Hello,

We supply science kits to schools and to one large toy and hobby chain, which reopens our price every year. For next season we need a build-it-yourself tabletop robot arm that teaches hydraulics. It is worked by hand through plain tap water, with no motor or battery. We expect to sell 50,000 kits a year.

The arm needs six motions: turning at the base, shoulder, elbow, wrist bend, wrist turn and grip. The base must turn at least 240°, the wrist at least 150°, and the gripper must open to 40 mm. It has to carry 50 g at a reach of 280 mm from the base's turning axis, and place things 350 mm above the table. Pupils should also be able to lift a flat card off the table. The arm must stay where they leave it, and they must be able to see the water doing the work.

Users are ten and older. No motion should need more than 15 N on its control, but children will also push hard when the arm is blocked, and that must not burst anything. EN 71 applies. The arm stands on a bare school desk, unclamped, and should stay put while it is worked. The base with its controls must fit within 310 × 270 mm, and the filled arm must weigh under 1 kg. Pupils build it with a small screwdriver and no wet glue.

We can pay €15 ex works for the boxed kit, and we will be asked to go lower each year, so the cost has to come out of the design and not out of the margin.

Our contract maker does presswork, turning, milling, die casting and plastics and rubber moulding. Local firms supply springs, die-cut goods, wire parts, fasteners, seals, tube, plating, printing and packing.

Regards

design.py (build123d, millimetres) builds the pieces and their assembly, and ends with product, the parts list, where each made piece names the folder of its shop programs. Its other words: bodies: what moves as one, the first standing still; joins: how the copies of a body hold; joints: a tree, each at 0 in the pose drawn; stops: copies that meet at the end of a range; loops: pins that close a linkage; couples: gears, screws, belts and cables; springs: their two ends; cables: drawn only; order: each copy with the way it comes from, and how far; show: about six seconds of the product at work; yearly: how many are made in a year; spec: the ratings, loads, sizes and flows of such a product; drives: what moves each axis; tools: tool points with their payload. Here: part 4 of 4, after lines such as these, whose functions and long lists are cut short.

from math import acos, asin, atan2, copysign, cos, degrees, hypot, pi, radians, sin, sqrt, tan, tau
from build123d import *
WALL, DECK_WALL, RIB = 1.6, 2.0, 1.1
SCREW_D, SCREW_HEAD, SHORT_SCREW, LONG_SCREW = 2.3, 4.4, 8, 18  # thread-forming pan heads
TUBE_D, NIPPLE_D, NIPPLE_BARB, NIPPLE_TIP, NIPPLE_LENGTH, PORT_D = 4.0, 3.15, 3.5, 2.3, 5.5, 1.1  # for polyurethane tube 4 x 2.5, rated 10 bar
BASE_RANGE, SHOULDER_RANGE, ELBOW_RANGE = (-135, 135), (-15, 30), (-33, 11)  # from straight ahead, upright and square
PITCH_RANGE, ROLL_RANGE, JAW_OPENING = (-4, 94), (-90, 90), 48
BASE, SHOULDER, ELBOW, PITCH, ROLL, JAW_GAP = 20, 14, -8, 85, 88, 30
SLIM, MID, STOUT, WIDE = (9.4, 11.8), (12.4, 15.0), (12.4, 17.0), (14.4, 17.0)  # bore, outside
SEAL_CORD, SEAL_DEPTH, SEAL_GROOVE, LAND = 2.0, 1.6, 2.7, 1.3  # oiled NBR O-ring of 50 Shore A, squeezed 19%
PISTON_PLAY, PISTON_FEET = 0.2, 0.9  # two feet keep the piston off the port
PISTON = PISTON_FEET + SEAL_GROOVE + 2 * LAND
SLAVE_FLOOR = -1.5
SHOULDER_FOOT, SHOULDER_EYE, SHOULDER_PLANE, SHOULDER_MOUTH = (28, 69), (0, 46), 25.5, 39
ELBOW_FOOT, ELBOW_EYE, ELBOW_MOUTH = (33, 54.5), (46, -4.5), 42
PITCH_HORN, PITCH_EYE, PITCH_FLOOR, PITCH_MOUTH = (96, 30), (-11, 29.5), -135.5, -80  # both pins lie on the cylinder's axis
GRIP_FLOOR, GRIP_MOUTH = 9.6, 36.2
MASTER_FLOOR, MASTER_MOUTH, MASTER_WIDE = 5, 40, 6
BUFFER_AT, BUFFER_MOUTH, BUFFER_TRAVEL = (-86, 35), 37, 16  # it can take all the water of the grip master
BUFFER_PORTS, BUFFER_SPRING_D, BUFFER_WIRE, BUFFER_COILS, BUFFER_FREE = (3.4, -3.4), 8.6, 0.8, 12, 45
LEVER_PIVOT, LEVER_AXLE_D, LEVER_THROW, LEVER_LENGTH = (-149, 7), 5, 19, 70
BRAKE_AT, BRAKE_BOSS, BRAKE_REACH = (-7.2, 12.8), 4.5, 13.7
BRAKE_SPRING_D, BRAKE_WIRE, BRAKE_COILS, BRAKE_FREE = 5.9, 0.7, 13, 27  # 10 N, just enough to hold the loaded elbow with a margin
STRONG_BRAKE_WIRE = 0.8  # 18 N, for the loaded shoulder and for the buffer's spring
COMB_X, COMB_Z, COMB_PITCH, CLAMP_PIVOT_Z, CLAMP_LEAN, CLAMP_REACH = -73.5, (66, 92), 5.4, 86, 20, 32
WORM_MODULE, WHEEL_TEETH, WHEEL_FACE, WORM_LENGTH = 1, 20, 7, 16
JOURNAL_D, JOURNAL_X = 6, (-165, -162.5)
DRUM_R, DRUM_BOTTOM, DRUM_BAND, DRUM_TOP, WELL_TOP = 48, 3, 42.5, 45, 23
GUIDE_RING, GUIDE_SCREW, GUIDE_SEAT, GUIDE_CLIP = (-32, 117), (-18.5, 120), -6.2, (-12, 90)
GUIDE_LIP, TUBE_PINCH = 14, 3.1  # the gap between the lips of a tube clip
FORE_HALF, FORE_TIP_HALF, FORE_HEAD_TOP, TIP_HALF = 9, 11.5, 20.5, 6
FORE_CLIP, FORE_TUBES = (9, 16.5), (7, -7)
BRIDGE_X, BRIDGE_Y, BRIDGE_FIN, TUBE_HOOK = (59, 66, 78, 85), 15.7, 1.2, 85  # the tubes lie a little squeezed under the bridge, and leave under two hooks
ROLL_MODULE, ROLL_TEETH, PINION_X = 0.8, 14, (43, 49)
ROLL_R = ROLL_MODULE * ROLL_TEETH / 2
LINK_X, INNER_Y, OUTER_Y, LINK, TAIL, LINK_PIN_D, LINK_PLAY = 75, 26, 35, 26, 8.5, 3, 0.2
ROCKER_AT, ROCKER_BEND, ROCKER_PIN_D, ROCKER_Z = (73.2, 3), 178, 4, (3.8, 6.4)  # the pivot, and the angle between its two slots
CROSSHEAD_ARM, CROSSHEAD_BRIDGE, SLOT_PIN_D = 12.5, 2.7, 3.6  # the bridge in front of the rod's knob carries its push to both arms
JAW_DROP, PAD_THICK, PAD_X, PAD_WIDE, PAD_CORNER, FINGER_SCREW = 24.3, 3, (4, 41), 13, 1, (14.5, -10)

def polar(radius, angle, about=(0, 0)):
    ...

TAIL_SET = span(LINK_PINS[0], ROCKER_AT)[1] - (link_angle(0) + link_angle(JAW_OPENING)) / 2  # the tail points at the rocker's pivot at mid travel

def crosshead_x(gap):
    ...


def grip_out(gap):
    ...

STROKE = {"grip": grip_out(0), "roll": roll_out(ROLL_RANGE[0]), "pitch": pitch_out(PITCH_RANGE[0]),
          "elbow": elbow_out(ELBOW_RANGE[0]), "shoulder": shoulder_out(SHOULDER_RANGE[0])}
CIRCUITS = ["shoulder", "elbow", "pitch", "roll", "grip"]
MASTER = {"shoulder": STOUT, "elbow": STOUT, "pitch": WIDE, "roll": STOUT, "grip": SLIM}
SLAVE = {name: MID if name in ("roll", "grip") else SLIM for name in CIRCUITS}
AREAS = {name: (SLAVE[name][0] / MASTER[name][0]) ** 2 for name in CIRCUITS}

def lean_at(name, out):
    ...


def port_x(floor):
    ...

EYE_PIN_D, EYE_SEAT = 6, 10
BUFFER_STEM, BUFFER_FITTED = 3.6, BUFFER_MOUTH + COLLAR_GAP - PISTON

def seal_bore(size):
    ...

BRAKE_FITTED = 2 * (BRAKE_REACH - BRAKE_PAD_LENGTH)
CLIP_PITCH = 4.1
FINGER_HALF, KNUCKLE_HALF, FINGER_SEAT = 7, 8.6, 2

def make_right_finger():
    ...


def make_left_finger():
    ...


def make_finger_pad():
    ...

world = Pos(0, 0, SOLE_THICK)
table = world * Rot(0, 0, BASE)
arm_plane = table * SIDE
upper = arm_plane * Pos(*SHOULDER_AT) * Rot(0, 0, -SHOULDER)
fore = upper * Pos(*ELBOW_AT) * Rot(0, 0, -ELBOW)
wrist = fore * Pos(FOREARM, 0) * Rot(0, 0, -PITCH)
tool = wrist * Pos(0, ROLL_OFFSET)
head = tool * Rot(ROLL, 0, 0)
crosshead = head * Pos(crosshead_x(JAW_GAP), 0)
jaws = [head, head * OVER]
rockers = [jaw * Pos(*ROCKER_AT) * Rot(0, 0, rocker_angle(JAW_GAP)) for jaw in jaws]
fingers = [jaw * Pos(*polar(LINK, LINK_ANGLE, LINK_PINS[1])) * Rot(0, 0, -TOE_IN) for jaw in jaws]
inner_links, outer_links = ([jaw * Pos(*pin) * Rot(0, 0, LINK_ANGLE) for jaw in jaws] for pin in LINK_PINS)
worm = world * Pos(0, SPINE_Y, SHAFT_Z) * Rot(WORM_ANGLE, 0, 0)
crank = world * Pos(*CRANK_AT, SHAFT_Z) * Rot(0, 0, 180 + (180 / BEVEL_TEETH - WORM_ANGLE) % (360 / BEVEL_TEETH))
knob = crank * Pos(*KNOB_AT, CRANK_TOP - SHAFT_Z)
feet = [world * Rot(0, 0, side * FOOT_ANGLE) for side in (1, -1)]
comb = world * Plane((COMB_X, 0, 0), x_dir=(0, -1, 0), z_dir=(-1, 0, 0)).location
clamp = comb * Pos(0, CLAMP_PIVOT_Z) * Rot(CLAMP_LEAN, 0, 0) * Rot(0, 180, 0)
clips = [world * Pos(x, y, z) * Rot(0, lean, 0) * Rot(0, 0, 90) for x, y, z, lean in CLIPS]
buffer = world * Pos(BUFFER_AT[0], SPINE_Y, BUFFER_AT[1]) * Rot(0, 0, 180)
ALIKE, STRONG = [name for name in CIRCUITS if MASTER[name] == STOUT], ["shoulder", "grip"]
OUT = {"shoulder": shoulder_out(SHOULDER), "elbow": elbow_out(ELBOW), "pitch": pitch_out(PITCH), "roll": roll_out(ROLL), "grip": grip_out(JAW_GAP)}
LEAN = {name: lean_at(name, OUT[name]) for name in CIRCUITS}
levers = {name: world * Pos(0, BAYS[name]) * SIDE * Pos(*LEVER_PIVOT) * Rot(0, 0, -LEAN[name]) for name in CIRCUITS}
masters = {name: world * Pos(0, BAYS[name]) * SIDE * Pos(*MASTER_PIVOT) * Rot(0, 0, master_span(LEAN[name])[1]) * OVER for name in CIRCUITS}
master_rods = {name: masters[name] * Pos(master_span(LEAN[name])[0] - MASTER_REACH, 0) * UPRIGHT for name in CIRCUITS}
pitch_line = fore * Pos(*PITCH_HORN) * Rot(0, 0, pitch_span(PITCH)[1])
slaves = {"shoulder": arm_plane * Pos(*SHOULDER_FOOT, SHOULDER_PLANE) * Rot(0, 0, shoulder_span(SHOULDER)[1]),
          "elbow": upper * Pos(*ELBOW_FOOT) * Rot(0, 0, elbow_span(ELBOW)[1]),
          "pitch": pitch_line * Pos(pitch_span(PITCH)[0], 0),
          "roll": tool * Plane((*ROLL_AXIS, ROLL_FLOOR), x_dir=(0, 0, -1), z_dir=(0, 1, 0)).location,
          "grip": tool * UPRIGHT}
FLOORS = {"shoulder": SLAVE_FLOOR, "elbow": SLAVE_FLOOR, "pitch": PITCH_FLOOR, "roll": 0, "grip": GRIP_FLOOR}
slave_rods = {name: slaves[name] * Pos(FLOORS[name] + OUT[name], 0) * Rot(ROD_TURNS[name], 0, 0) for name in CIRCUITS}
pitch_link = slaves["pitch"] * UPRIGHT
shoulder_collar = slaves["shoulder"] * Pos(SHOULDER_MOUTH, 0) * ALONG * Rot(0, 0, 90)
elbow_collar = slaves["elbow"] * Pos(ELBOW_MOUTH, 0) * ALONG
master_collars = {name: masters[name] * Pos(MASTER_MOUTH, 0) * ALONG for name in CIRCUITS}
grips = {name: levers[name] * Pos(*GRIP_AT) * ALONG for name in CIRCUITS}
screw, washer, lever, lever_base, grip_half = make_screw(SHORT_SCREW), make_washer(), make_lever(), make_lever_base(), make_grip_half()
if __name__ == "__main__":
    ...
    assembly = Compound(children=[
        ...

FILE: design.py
        *[place * make_right_finger() for place in fingers],  # Right finger
        *[place * make_left_finger() for place in fingers],  # Left finger
        *[place * Pos(*FINGER_SCREW, FINGER_SEAT) * screw for place in fingers],  # Finger screw
        *[place * Pos(0, PAD_THICK - JAW_DROP) * Rot(90, 0, 0) * make_finger_pad() for place in fingers],  # Finger pad
    ])


# ================================================================ the product
X, Y, Z, BACK, LEFT, DOWN = (1, 0, 0), (0, 1, 0), (0, 0, 1), (-1, 0, 0), (0, -1, 0), (0, 0, -1)


def spot(frame, *at):
    return [round(v, 4) for v in (frame * Pos(*at)).position]


def way(frame, direction):
    return [round(v, 6) for v in ((frame * Pos(*direction)).position - frame.position).normalized()]


def copies(name, *numbers):
    return [f"{name}-{n}" for n in numbers or (1,)]


def ones(*names):
    return [f"{name}-1" for name in names]


def pair(name, k):
    return copies(name, 2 * k - 1, 2 * k)


def made(finish, material, *names):
    return {name: {"folder": name.lower().replace(" ", "_"), "material": material, "finish": finish} for name in names}


GREY, WHITE, ORANGE, BLUE, TUBE_BLUE = "#38383b plastic", "#efeeea plastic", "#f4561e plastic", "#12439e plastic", "#2a72d8 plastic"
PIECES = {
    **made(GREY, "ABS", "Deck", "Long weight cover", "Short weight cover", "Drum", "Foot", "Shaft saddle", "Right bracket", "Left bracket", "Post", "Comb",
           "Tube guide", "Forearm tip", "Right carrier", "Left carrier", "Inner link", "Crank disc"),
    **made(GREY, "PA6", "Worm shaft"),
    **made(WHITE, "ABS", "Turntable", "Lever", "Lever base", "Master collar", "Grip master collar", "Slave collar", "Upper arm", "Upper arm cover", "Nose bracket",
           "Forearm", "Forearm cover", "Pitch link", "Wrist cover", "Crosshead", "Right frame", "Left frame", "Latch", "Right finger", "Left finger"),
    **made(WHITE, "acetal (POM)", "Rocker"),
    **made(ORANGE, "ABS", "Crank knob", "Grip half", "Master rod", "Pitch master rod", "Grip master rod", "Buffer rod", "Buffer cap", "Comb clamp", "Bundle clip", "Shoulder pin", "Shoulder rod",
           "Elbow rod", "Forearm clip", "Elbow pin", "Elbow cap", "Pitch rod", "Wrist pin", "Grip rod", "Outer link"),
    **made(ORANGE, "acetal (POM)", "Crank pinion", "Worm wheel", "Roll rack", "Roll spindle"),
    **made(BLUE, "PC", "Master barrel", "Pitch master barrel", "Grip master barrel", "Buffer barrel", "Shoulder barrel", "Elbow barrel", "Pitch barrel", "Barrel cap", "Roll barrel", "Grip barrel",
           "Right housing", "Left housing", "Head half"),
    **made("#e8421c rubber", "rubber NBR", "Suction cup"),
    **made("black rubber", "rubber NBR", "Brake pad", "Sole"),
    **made("black rubber", "foam", "Finger pad"),
    **made("zinc steel", "mild steel S235", "Long weight", "Short weight"),
    **made("steel", "spring steel", "Brake spring", "Strong brake spring", "Buffer spring"),
    **{f"{name} screw": {"bought": f"TAPPING {SCREW_D}x{SHORT_SCREW}"} for name in
       ("Cover", "Drum", "Foot", "Saddle", "Crank", "Wheel", "Bracket", "Lever", "Comb", "Upper arm", "Guide", "Nose", "Shoulder", "Forearm", "Elbow", "Carrier", "Wrist", "Roll", "Finger")},
    **{f"{name} screw": {"bought": f"TAPPING {SCREW_D}x{LONG_SCREW}"} for name in ("Post", "Keel", "Housing", "Head")},
    **{name: {"bought": "steel washer 2.7 x 8 x 0.5", "material": "mild steel S235", "finish": "zinc steel", "grams": 0.2} for name in ("Crank washer", "Wrist washer")},
    **{name: {"bought": f"ORING {seal_bore(size):g}x{SEAL_CORD:g}"} for name, size in (("Wide seal", WIDE), ("Mid seal", MID), ("Slim seal", SLIM))},
}

# Each circuit's copies: barrel, rod, seal, collars.
NUMBER = {name: k for k, name in enumerate(CIRCUITS, 1)}
MASTER_COPIES = {**{name: (f"Master barrel-{k}", f"Master rod-{k}", f"Mid seal-{k}", pair("Master collar", NUMBER[name])) for k, name in enumerate(ALIKE, 1)},
                 "pitch": ("Pitch master barrel-1", "Pitch master rod-1", "Wide seal-1", pair("Master collar", NUMBER["pitch"])),
                 "grip": ("Grip master barrel-1", "Grip master rod-1", "Slim seal-4", pair("Grip master collar", 1))}
SLAVE_COPIES = {"shoulder": ("Shoulder barrel-1", "Shoulder rod-1", "Slim seal-1", pair("Slave collar", 1)),
                "elbow": ("Elbow barrel-1", "Elbow rod-1", "Slim seal-2", pair("Slave collar", 2)),
                "pitch": ("Pitch barrel-1", "Pitch rod-1", "Slim seal-3", ones("Pitch link", "Barrel cap")),
                "roll": ("Roll barrel-1", "Roll rack-1", "Mid seal-4", []),
                "grip": ("Grip barrel-1", "Grip rod-1", "Mid seal-5", [])}
BRAKE_SPRINGS = dict(zip(STRONG + [name for name in CIRCUITS if name not in STRONG], pair("Strong brake spring", 1) + copies("Brake spring", 1, 2, 3)))
SLAVE_BODY = {name: "wrist" if name in ("roll", "grip") else f"{name} barrel" for name in CIRCUITS}

BODIES = {
    "frame": ["Deck-1"],
    "turntable": ones("Turntable", "Worm wheel", "Wheel screw", "Right bracket", "Left bracket") + copies("Bracket screw", 1, 2, 3, 4),
    "worm": ones("Worm shaft", "Crank pinion"),
    "crank": ["Crank disc-1", "Crank washer-2", "Crank screw-2"],
    "knob": ones("Crank knob"),
    "upper arm": ones("Upper arm", "Upper arm cover", "Upper arm screw", "Nose bracket", "Tube guide", "Guide screw") + copies("Bundle clip", 2) + pair("Nose screw", 1) + pair("Shoulder pin", 1) + pair("Shoulder screw", 1),
    "forearm": ones("Forearm", "Forearm cover", "Forearm tip", "Forearm clip", "Elbow pin", "Elbow cap", "Elbow screw") + copies("Forearm screw", 1, 2, 3),
    "wrist": ones("Right carrier", "Left carrier", "Carrier screw", "Keel screw", "Wrist pin", "Wrist washer", "Wrist screw", "Wrist cover", "Right housing", "Left housing", "Roll barrel", "Roll screw", "Grip barrel") + pair("Housing screw", 1),
    "head": ones("Roll spindle", "Suction cup") + pair("Head half", 1) + pair("Right frame", 1) + pair("Left frame", 1) + copies("Head screw", 1, 2, 3, 4) + copies("Latch", 1, 2, 3, 4),
    "buffer rod": ["Buffer rod-1", "Slim seal-5"],
    "comb clamp": ones("Comb clamp"),
}
for k in (1, 2):
    BODIES.update({f"rocker {k}": copies("Rocker", k), f"inner link {k}": copies("Inner link", k), f"outer link {k}": copies("Outer link", k),
                   f"finger {k}": [f"{name}-{k}" for name in ("Right finger", "Left finger", "Finger screw", "Finger pad")]})
for name, k in NUMBER.items():
    BODIES[f"{name} lever"] = [f"{piece}-{k}" for piece in ("Lever", "Lever base")] + pair("Lever screw", k) + [BRAKE_SPRINGS[name]] + pair("Grip half", k) + pair("Brake pad", k)
    BODIES[f"{name} master"], BODIES[f"{name} master rod"] = [MASTER_COPIES[name][0], *MASTER_COPIES[name][3]], list(MASTER_COPIES[name][1:3])
    BODIES.setdefault(SLAVE_BODY[name], [SLAVE_COPIES[name][0], *SLAVE_COPIES[name][3]])
    BODIES[f"{name} rod"] = list(SLAVE_COPIES[name][1:3])
BODIES["grip rod"].append("Crosshead-1")

JOINS = [
    ["Crank pinion-1", "Worm shaft-1", "press"],
    ["Post-1", "Deck-1", "press"], ["Comb-1", "Post-1", "press"], ["Comb clamp-1", "Comb-1", "snap"],
    ["Buffer barrel-1", "Deck-1", "snap"], ["Buffer cap-1", "Buffer barrel-1", "snap"],
    ["Upper arm cover-1", "Upper arm-1", "press"], ["Forearm clip-1", "Forearm-1", "press"],
    ["Shoulder barrel-1", "Turntable-1", "snap"], ["Pitch rod-1", "Forearm tip-1", "snap"], ["Barrel cap-1", "Pitch link-1", "snap"],
    ["Right carrier-1", "Left carrier-1", "press"], ["Right housing-1", "Left housing-1", "press"], ["Crosshead-1", "Grip rod-1", "snap"],
    *[[f"Latch-{n}", f"Head half-{k}", "snap"] for n, k in ((1, 1), (2, 2), (3, 2), (4, 1))],
    *[[*pair("Slave collar", k), "snap"] for k in (1, 2)],
    *[[*MASTER_COPIES[name][3], "snap"] for name in CIRCUITS],
    *[[MASTER_COPIES[name][0], "Deck-1", "snap"] for name in CIRCUITS],
    *[[f"{piece}-{k}", "Deck-1", "snap"] for k in NUMBER.values() for piece in ("Lever", "Lever base")],
    *[[f"Lever base-{k}", f"Lever-{k}", "press"] for k in NUMBER.values()],
    *[[f"Sole-{k}", under, "glue"] for k, under in enumerate(pair("Foot", 1) + 4 * ones("Deck"), 1)],  # self-adhesive
    *[[*pair("Grip half", k), "snap"] for k in NUMBER.values()],
    *[[f"Right frame-{k}", f"Left frame-{k}", "press"] for k in (1, 2)],  # the head's lugs keep them shut
    *[[f"Latch-{n}", frame, "snap"] for k in (1, 2) for n, frame in ((2 * k - 1, f"Right frame-{k}"), (2 * k, f"Left frame-{k}"))],
    *[[f"Finger pad-{k}", f"{side} finger-{k}", "glue"] for k in (1, 2) for side in ("Right", "Left")],  # self-adhesive
]


def hinge(name, on, moves, frame, axis=DOWN, limits=None, now=0, **more):
    reach = {"range": [limit - now for limit in limits]} if limits else {}
    return {"name": name, "type": "hinge", "on": on, "moves": moves, "at": spot(frame, 0, 0), "axis": way(frame, axis), **reach, **more}


def slide(name, on, moves, frame, limits, now, **more):
    return {**hinge(name, on, moves, frame, X, limits, now, **more), "type": "slide"}


def pin(a, b, frame, *at, **more):
    return {"between": [a, b], "at": spot(frame, *at), "axis": way(frame, Z), **more}


def seal_holds(name):
    return [SLAVE_COPIES[name][2], SLAVE_COPIES[name][0]]


JOINTS = [
    hinge("base", "frame", "turntable", table * Pos(0, 0, DRUM_TOP), Z, BASE_RANGE, BASE),
    hinge("shoulder", "turntable", "upper arm", upper, DOWN, SHOULDER_RANGE, SHOULDER, holds_by=seal_holds("shoulder")),
    hinge("elbow", "upper arm", "forearm", fore, DOWN, ELBOW_RANGE, ELBOW, holds_by=seal_holds("elbow")),
    hinge("wrist pitch", "forearm", "wrist", wrist, DOWN, PITCH_RANGE, PITCH, holds_by=seal_holds("pitch")),
    hinge("wrist roll", "wrist", "head", head * Pos(PINION_X[1], 0), X, ROLL_RANGE, ROLL, holds_by=seal_holds("roll")),
    slide("grip", "head", "grip rod", crosshead, (0, STROKE["grip"]), OUT["grip"]),
    hinge("worm", "frame", "worm", worm * Pos(JOURNAL_X[0], 0), X),
    hinge("crank", "frame", "crank", crank * Pos(0, 0, 12), Z),
    hinge("knob", "crank", "knob", knob, Z),
    hinge("shoulder barrel", "turntable", "shoulder barrel", slaves["shoulder"]),
    hinge("elbow barrel", "upper arm", "elbow barrel", slaves["elbow"]),
    hinge("pitch rod", "forearm", "pitch rod", pitch_line),
    *[slide(f"{name} ram", SLAVE_BODY[name], f"{name} rod", slave_rods[name], (0, STROKE[name]), OUT[name]) for name in ("shoulder", "elbow", "roll")],
    slide("pitch ram", "pitch rod", "pitch barrel", slave_rods["pitch"] * Rot(0, 0, 180), (0, STROKE["pitch"]), OUT["pitch"]),
    slide("buffer", "frame", "buffer rod", buffer, (0, BUFFER_TRAVEL), 0, holds_by="load"),
    hinge("comb clamp", "frame", "comb clamp", clamp, BACK, (0, CLAMP_LEAN), CLAMP_LEAN, holds_by="load"),
]
LOOPS = [pin("shoulder rod", "upper arm", upper, *SHOULDER_EYE, EYE_SEAT), pin("elbow rod", "forearm", fore, *ELBOW_EYE), pin("pitch barrel", "wrist", wrist, *PITCH_EYE)]
for k in (1, 2):
    JOINTS += [hinge(f"rocker {k}", "head", f"rocker {k}", rockers[k - 1] * Pos(0, 0, ROCKER_Z[0]), Z), hinge(f"inner link {k}", "head", f"inner link {k}", inner_links[k - 1], Z), hinge(f"outer link {k}", "head", f"outer link {k}", outer_links[k - 1], Z),
               hinge(f"finger {k}", f"outer link {k}", f"finger {k}", fingers[k - 1], Z)]
    LOOPS += [pin(f"inner link {k}", f"finger {k}", inner_links[k - 1], LINK, 0),
              pin(f"rocker {k}", f"inner link {k}", inner_links[k - 1], *polar(TAIL, TAIL_SET), ROCKER_Z[0], type="slot", along=way(rockers[k - 1], X)),
              pin(f"rocker {k}", "grip rod", jaws[k - 1], crosshead_x(JAW_GAP), -CROSSHEAD_ARM, ROCKER_Z[0], type="slot", along=way(rockers[k - 1], polar(1, ROCKER_BEND)))]
for name, k in NUMBER.items():
    JOINTS += [hinge(f"{name} lever", "frame", f"{name} lever", levers[name], DOWN, (lean_at(name, 0), lean_at(name, STROKE[name])), LEAN[name], holds_by=[f"Brake pad-{2 * k}", "Deck-1"]),
               hinge(f"{name} master", "frame", f"{name} master", masters[name]),
               slide(f"{name} master rod", f"{name} master", f"{name} master rod", master_rods[name], (-AREAS[name] * STROKE[name], 0), -AREAS[name] * OUT[name])]
    LOOPS.append(pin(f"{name} master rod", f"{name} lever", levers[name], 0, LEVER_THROW))

RAM = {name: "grip" if name == "grip" else f"{name} ram" for name in CIRCUITS}
COUPLES = [
    {"follows": "worm", "drive": "base", "ratio": WHEEL_TEETH, "between": ["Worm shaft-1", "Worm wheel-1"]},
    {"follows": "crank", "drive": "worm", "ratio": -1, "between": ["Crank disc-1", "Crank pinion-1"]},
    {"follows": "roll ram", "drive": "wrist roll", "ratio": -radians(ROLL_R), "between": ["Roll rack-1", "Roll spindle-1"]},
    *[{"follows": f"{name} master rod", "drive": RAM[name], "ratio": -AREAS[name], "cable": True} for name in CIRCUITS],
]

STOPS = [
    *[{"joint": "base", "at": limit - BASE, "between": ["Turntable-1", "Drum-1"]} for limit in BASE_RANGE],
    *[{"joint": "shoulder", "at": limit - SHOULDER, "between": ["Upper arm-1", "Turntable-1"]} for limit in SHOULDER_RANGE],
    *[{"joint": joint, "at": limit - now, "between": [SLAVE_COPIES[name][1], other]}
      for joint, name, limits, now, cover in (("elbow", "elbow", ELBOW_RANGE, ELBOW, "Slave collar-3"), ("wrist pitch", "pitch", PITCH_RANGE, PITCH, "Pitch link-1"),
                                              ("wrist roll", "roll", ROLL_RANGE, ROLL, "Right housing-1"))
      for limit, other in zip(limits, (cover, SLAVE_COPIES[name][0]))],
    {"joint": "buffer", "at": 0, "between": ["Buffer rod-1", "Buffer barrel-1"]}, {"joint": "buffer", "at": BUFFER_TRAVEL, "between": ["Buffer rod-1", "Buffer cap-1"]},
    *[{"joint": f"{name} master rod", "at": AREAS[name] * (OUT[name] - STROKE[name]), "between": list(MASTER_COPIES[name][1::-1])} for name in CIRCUITS[:4]],
    *[{"joint": f"{name} lever", "at": lean_at(name, 0) - LEAN[name], "between": [f"Lever-{k}", "Deck-1"]} for name, k in NUMBER.items()],
    {"joint": "grip", "at": -OUT["grip"], "between": ["Grip rod-1", "Grip barrel-1"]},
    *[{"joint": "comb clamp", "at": at, "between": ["Comb clamp-1", "Comb-1"]} for at in (-CLAMP_LEAN, 0)],
]


# There is no supply, motor or sensor: each lever pushes water through one tube, and the crank turns the base through gears.
def via(body, frame, at, direction):
    return [body, spot(frame, *at), way(frame, direction)]


def port(body, frame, size, floor, out):
    """On a barrel's side nipple."""
    return via(body, frame, (port_x(floor), size[1] / 2 + 2.8, 0), (0, out, 0))


def trunk(name):
    """Up through the comb, the clamp and the clips."""
    lane = 3 - NUMBER[name]
    route = [via("frame", comb, (lane * COMB_PITCH, COMB_Z[0] - 1, 0), Y), via("frame", comb, (lane * COMB_PITCH, COMB_Z[1] - 6, 0), Y),
             via("comb clamp", clamp, (-lane * COMB_PITCH, CLAMP_REACH - 5, 0), Y), via("comb clamp", clamp, (-lane * COMB_PITCH, CLAMP_REACH + 4, 0), Y),
             via("frame", clips[0], (-lane * CLIP_PITCH, 0, 0), Z)]
    return route if name == "pitch" else route + [via("frame", world, (LOOP_AT[0] - 2 * lane, -lane * CLIP_PITCH, LOOP_AT[1]), Z), via("upper arm", clips[1], (-lane * CLIP_PITCH, 0, 0), Z)]


def along_forearm(z):
    """Through the clip, under the bridge, and out under the hook."""
    side, y = copysign(1, z), BRIDGE_Y - TUBE_D / 2 + 0.1
    return [via("forearm", fore, (FORE_CLIP[0] - 8, FORE_CLIP[1], z), X), via("forearm", fore, (FORE_CLIP[0] + 6, FORE_CLIP[1], z), X),
            via("forearm", fore, (BRIDGE_X[0], y + 0.3, side * (BRIDGE_FIN + TUBE_D / 2 + 0.1)), X), via("forearm", fore, (BRIDGE_X[1] + 7, y + 0.1, side * (BRIDGE_FIN + TUBE_D / 2 + 0.1)), X),
            via("forearm", fore, (TUBE_HOOK + 2, y - 0.1, side * (FORE_TIP_HALF - 1.5)), (0.7, 0, side))]


def inlet(name):
    """Where a slave's side port meets its bore."""
    return [via(SLAVE_BODY[name], slaves[name], (port_x(FLOORS[name]), SLAVE[name][0] / 2 - 0.5, 0), LEFT)] if name != "pitch" else []


def buffer_port(k, out):
    return via("frame", buffer, (-WALL - 2.8, BUFFER_PORTS[k], 0), (-out, 0, 0))


LOOP_AT = (-98, 181)
ROUTES = {
    "shoulder": trunk("shoulder") + [via("upper arm", upper, (GUIDE_CLIP[0] - 6, 112, 17), (0.5, -1, 0)), via("upper arm", upper, (GUIDE_CLIP[0], GUIDE_CLIP[1], GUIDE_LIP - TUBE_D / 2), LEFT), via("upper arm", upper, (-19, 60, 19), (-0.1, -1, 0.2)),
                                     via("turntable", arm_plane, (-36, 74, SHOULDER_PLANE), LEFT), via("turntable", arm_plane, (-4, 53, SHOULDER_PLANE), X), port("shoulder barrel", slaves["shoulder"], SLIM, SLAVE_FLOOR, -1)],
    "elbow": trunk("elbow") + [via("upper arm", upper, (GUIDE_CLIP[0] - 6, 112, 11), (0.5, -1, 0)), via("upper arm", upper, (GUIDE_CLIP[0], GUIDE_CLIP[1], GUIDE_LIP - 1.5 * TUBE_D), LEFT), via("upper arm", upper, (2, 67, 3), (1, -0.8, -0.1)),
                               port("elbow barrel", slaves["elbow"], SLIM, SLAVE_FLOOR, -1)],
    "pitch": trunk("pitch") + [via("frame", world, (-122, 0, 200), Z), via("upper arm", world, (-62, 2, 245), X), via("pitch barrel", slaves["pitch"], (PITCH_FLOOR - WALL - 2.8, 0, 0), X)],
    "roll": trunk("roll") + along_forearm(FORE_TUBES[0]) + [via("forearm", fore, (112, 38, 30), (1, 0.3, 0.3)), port("wrist", slaves["roll"], MID, 0, -1)],
    "grip": [buffer_port(0, 1)] + trunk("grip") + along_forearm(FORE_TUBES[1]) + [via("forearm", fore, (118, 24, -34), (1, -0.3, -0.3)), port("wrist", slaves["grip"], MID, GRIP_FLOOR, -1)],
}
FIRST = {name: [port(f"{name} master", masters[name], MASTER[name], MASTER_FLOOR, 1)] for name in CIRCUITS}
BRANCH = FIRST["grip"] + [buffer_port(1, -1)]
TUBES = [FIRST[name] + ROUTES[name] for name in CIRCUITS[:4]] + [BRANCH, ROUTES["grip"]]
WATER = [[via(f"{name} master rod", master_rods[name], (PISTON_FEET, 0, 0), BACK), via(f"{name} master", masters[name], (port_x(MASTER_FLOOR), MASTER[name][0] / 2 - 0.5, 0), Y),
          *(BRANCH if name == "grip" else FIRST[name]), *ROUTES[name], *inlet(name), via(f"{name} rod", slave_rods[name], (PISTON_FEET, 0, 0), X)] for name in CIRCUITS]


def put(names, frame=world, direction=None, travel=15):
    names = [names] if isinstance(names, str) else names
    return {"put": names, "from": way(frame, direction), "travel": travel} if direction else {"put": names}


def group(name, *steps):
    return {"group": name, "steps": list(steps)}


def cylinder(name, parts, frame, collar_frame=None):
    barrel, rod, seal, collars = parts
    closing = [put(half, collar_frame, side) for half, side in zip(collars, (Y, LEFT))] if collar_frame else []
    return group(name, put(rod), put(seal, frame, BACK), put(barrel, frame, BACK, 65), *closing)


def lever_steps(name, k):
    frame = levers[name]
    return [cylinder(f"{name} master", MASTER_COPIES[name], masters[name], master_collars[name]),
            group(f"{name} control", put(f"Lever-{k}"), put(f"Brake pad-{2 * k - 1}", frame, DOWN, 25), put(BRAKE_SPRINGS[name], frame, DOWN, 25), put(f"Brake pad-{2 * k}", frame, DOWN),
                  put(f"@{name} master", frame, DOWN, 20), put(f"Lever base-{k}", frame, DOWN, 30), put(pair("Lever screw", k), frame, DOWN, 20)),
            {**put(f"@{name} control", world, DOWN, 90), "turn": {"at": spot(frame, 0, 0), "axis": Y, "angle": 25}},
            put(f"Grip half-{2 * k - 1}", grips[name], Z), put(f"Grip half-{2 * k}", grips[name], DOWN)]


def finger_steps(k):
    jaw = jaws[k - 1]
    return [group(f"jaw {k}", put(f"Right frame-{k}"), put([f"Inner link-{k}", f"Outer link-{k}"], jaw, DOWN, 20), put(f"Left frame-{k}", jaw, DOWN, 20), put(f"Right finger-{k}", jaw, Z),
                  put(f"Left finger-{k}", jaw, DOWN), put(f"Finger screw-{k}", jaw, Z), put(f"Finger pad-{k}", jaw, LEFT)),
            put(f"@jaw {k}", jaw, (0.07, 1, 0), 20), put(f"Latch-{2 * k - 1}", jaw, Z), put(f"Latch-{2 * k}", jaw, DOWN)]


# Each pair of cylinders is joined by its tube and filled before it goes in, and the clips go on the tubes last; the order leaves the tubes out
ORDER = [
    put("Deck-1"), put(ones("Long weight", "Short weight"), world, DOWN, 25), put(ones("Long weight cover", "Short weight cover"), world, DOWN), put(copies("Cover screw", 1, 2, 3, 4), world, DOWN),
    group("drum", put("Drum-1"), put("Worm shaft-1", world, BACK, 70), put("Crank pinion-1", world, BACK, 20)), put("@drum", world, DOWN, 50), put(pair("Drum screw", 1), world, DOWN),
    *[put(f"Foot-{k}", feet[k - 1], X, 25) for k in (1, 2)], put(copies("Foot screw", 1, 2, 3, 4), world, DOWN),
    put("Shaft saddle-1", world, DOWN, 20), put(pair("Saddle screw", 1), world, DOWN),
    put("Crank disc-1", world, Z), put("Crank knob-1", world, Z), put(pair("Crank washer", 1), world, Z), put(pair("Crank screw", 1), world, Z, 25),
    *[step for name, k in NUMBER.items() for step in lever_steps(name, k)],
    group("buffer", put("Buffer rod-1"), put("Slim seal-5", buffer, BACK), put("Buffer barrel-1", buffer, BACK, 45), put("Buffer spring-1", buffer, X, 45), put("Buffer cap-1", buffer, X, 25)),
    put("@buffer", world, Z), put("Post-1", world, Z), put("Post screw-1", world, DOWN, 40), put("Comb-1", world, BACK), put("Comb screw-1", world, BACK), put("Comb clamp-1", clamp, Z),
    put(pair("Bundle clip", 1), world, Z), put(copies("Sole", 1, 2, 3, 4, 5, 6), world, DOWN),
    group("turntable", put("Turntable-1"), put(ones("Right bracket", "Left bracket"), world, Z), put(copies("Bracket screw", 1, 2, 3, 4), world, DOWN)),
    put("@turntable", world, Z, 35), put("Worm wheel-1", world, DOWN, 30), put("Wheel screw-1", world, DOWN, 25),
    cylinder("shoulder cylinder", SLAVE_COPIES["shoulder"], slaves["shoulder"], shoulder_collar),
    cylinder("elbow cylinder", SLAVE_COPIES["elbow"], slaves["elbow"], elbow_collar),
    group("upper arm", put("Upper arm-1"), put("Upper arm cover-1", upper, DOWN), put("Upper arm screw-1", upper, Z), put("Tube guide-1", upper, Z), put("Guide screw-1", upper, Z, 25), put("@elbow cylinder", upper, Z, 25),
          put("Nose bracket-1", upper, Z), put(pair("Nose screw", 1), upper, Z), put("@shoulder cylinder", upper, Z)),
    put("@upper arm", world, Z, 40), put("Shoulder pin-1", upper, Z), put("Shoulder pin-2", upper, DOWN), put("Shoulder screw-1", upper, Z, 25), put("Shoulder screw-2", upper, DOWN, 25),
    group("forearm", put("Forearm-1"), put("Forearm clip-1", fore, DOWN, 25), put("Forearm tip-1", fore, DOWN, 20)),
    put("@forearm", fore, Z, 30), put("Forearm cover-1", fore, DOWN, 20), put(copies("Forearm screw", 1, 2, 3), fore, DOWN),
    put("Elbow pin-1", fore, Z, 45), put("Elbow cap-1", fore, DOWN), put("Elbow screw-1", fore, DOWN),
    cylinder("pitch cylinder", SLAVE_COPIES["pitch"], slaves["pitch"]),
    group("pitch link", put("Pitch link-1"), put("@pitch cylinder", pitch_link, Z, 20), put("Barrel cap-1", pitch_link, Z)),
    put("@pitch link", fore, (*polar(1, 80), 0), 20),
    cylinder("grip cylinder", SLAVE_COPIES["grip"], slaves["grip"]), cylinder("roll cylinder", SLAVE_COPIES["roll"], slaves["roll"]),
    group("spindle", put("@grip cylinder"), put("Roll spindle-1", tool, X, 40), put("Crosshead-1", head, DOWN)),
    group("wrist", put("@spindle"), put("Left housing-1", tool, DOWN), put("Right housing-1", tool, Z), put("@roll cylinder", tool, Z, 35), put(pair("Housing screw", 1) + ones("Roll screw"), tool, Z, 25),
          put("Suction cup-1", head, X), put("Rocker-1", head, Z), put("Head half-1", head, Z), put("Rocker-2", head, DOWN), put("Head half-2", head, DOWN),
          put(pair("Head screw", 1), head, Z, 25), put(pair("Head screw", 2), head, DOWN, 25),
          put("Wrist cover-1", wrist, BACK), put("Right carrier-1", wrist, Z, 25)),
    put("@wrist", wrist, Z, 40), put("Left carrier-1", wrist, DOWN, 25), put(ones("Carrier screw", "Keel screw"), wrist, Z, 25),
    put("Wrist pin-1", wrist, DOWN, 30), put("Wrist washer-1", wrist, Z), put("Wrist screw-1", wrist, Z),
    *finger_steps(1), *finger_steps(2),
]


def stance(base, shoulder, elbow, pitch, roll, gap, seconds):
    return {"move": {"base": base - BASE, "shoulder": shoulder - SHOULDER, "elbow": elbow - ELBOW, "wrist pitch": pitch - PITCH, "wrist roll": roll - ROLL,
                     "grip": grip_out(gap) - OUT["grip"]}, "seconds": seconds}


# What the circuits give. Shoulder, elbow and pitch lift and the jaws close by pressure; the wrist rolls back by suction.
HAND, FULL_HAND, LEVER_SPEED = 25, 32, 60  # newtons on a grip, and degrees a second
SEAL_DRAG, PLUNGER_DRAG, PAD_FRICTION = 0.1, 1.5, 0.6  # newtons a mm of rim; newtons; rubber on ABS
SUCTION, FULL_SUCTION = 0.6, 0.8  # bar; tap water gives off its air beyond that


def spring_force(outer, wire, coils, squeeze):
    return 81500 * wire**4 / (8 * (outer - wire) ** 3 * coils) * squeeze


def brake_drag(name):
    """In N mm."""
    return 2 * PAD_FRICTION * hypot(*BRAKE_AT) * spring_force(BRAKE_SPRING_D, STRONG_BRAKE_WIRE if name in STRONG else BRAKE_WIRE, BRAKE_COILS, BRAKE_FREE - BRAKE_FITTED)


def pressure(name, hand):
    """In bar, against a slave that is held fast. In the grip circuit the buffer yields first: at once for an easy hand, to its end for a full one."""
    bore = MASTER[name][0]
    if name == "grip":
        squeeze = BUFFER_FREE - BUFFER_FITTED + BUFFER_TRAVEL * (hand == FULL_HAND)
        return 10 * (spring_force(BUFFER_SPRING_D, BUFFER_WIRE, BUFFER_COILS, squeeze) + SEAL_DRAG * pi * SLIM[0]) / (pi * SLIM[0] ** 2 / 4)
    return 10 * ((hand * LEVER_LENGTH - brake_drag(name)) / LEVER_THROW - SEAL_DRAG * pi * bore) / (pi * bore**2 / 4)


def drive(name):
    bore, bars = SLAVE[name][0], (SUCTION, FULL_SUCTION) if name == "roll" else (pressure(name, HAND), pressure(name, FULL_HAND))
    rated, peak = (round(bar / 10 * pi * bore**2 / 4 - SEAL_DRAG * pi * bore - PLUNGER_DRAG * (name == "grip"), 1) for bar in bars)
    return {"joint": RAM[name], "by": list(SLAVE_COPIES[name][:2]), "rated": rated, "peak": peak, "speed": round(radians(LEVER_SPEED) * LEVER_THROW / AREAS[name])}


def flow(name, frame, inlet, outlet):
    return {"of": "water", "bar": BAR[name], "in": spot(frame, *inlet), "out": spot(frame, *outlet), "bore": 1}


def side_flow(name, frame, size, floor):
    """From a barrel's side nipple to the room behind its piston."""
    return flow(name, frame, (port_x(floor), size[1] / 2 + NIPPLE_LENGTH - 1, 0), (port_x(floor), 0, 0))


BAR = {name: round(pressure(name, FULL_HAND), 1) for name in CIRCUITS}
LOADS = [{"in": parts[name][0], "bar": BAR[name]} for parts in (MASTER_COPIES, SLAVE_COPIES) for name in CIRCUITS] + [{"in": "Buffer barrel-1", "bar": BAR["grip"]}]
FLOWS = [
    *[side_flow(name, masters[name], MASTER[name], MASTER_FLOOR) for name in CIRCUITS],
    *[side_flow(name, slaves[name], SLAVE[name], FLOORS[name]) for name in CIRCUITS if name != "pitch"],
    flow("pitch", slaves["pitch"], (PITCH_FLOOR - WALL - NIPPLE_LENGTH + 1, 0, 0), (port_x(PITCH_FLOOR), 0, 0)),
    flow("grip", buffer, *((1 - WALL - NIPPLE_LENGTH, y, 0) for y in BUFFER_PORTS)),
]

product = {
    "name": "Hydraulic robotic arm kit",
    "yearly": 50000,
    "pieces": PIECES,
    "bodies": BODIES,
    "joins": JOINS,
    "joints": JOINTS,
    "loops": LOOPS,
    "couples": COUPLES,
    "stops": STOPS,
    "springs": [{"copy": "Buffer spring-1", "from": ["frame", spot(buffer, PISTON + BUFFER_FITTED, 0)], "to": ["buffer rod", spot(buffer, PISTON, 0)]}],
    "drives": [drive(name) for name in CIRCUITS],  # the base has none: a hand cranks it
    "tools": [{"on": "Head half-1", "at": spot(head, LINK_X + LINK + 30, 0), "payload_kg": 0.05}],
    "cables": [{"d": TUBE_D, "finish": TUBE_BLUE, "through": route} for route in TUBES] + [{"d": 1, "finish": "clear", "through": route} for route in WATER],
    "order": ORDER,
    "show": [stance(20, 14, -8, 85, 45, 45, 0.8), stance(20, 17, -4, 78, 45, 45, 0.7), stance(20, 17, -4, 78, 45, 20, 0.5), stance(20, 2, -24, 60, 0, 20, 1.2),
             stance(-60, 2, -24, 25, -60, 20, 1.5), stance(-60, 17, -4, 78, 0, 20, 1.2), stance(-60, 17, -4, 78, 0, 45, 0.5)],
    "spec": {"grams": 900, "loads": LOADS, "flows": FLOWS},
}
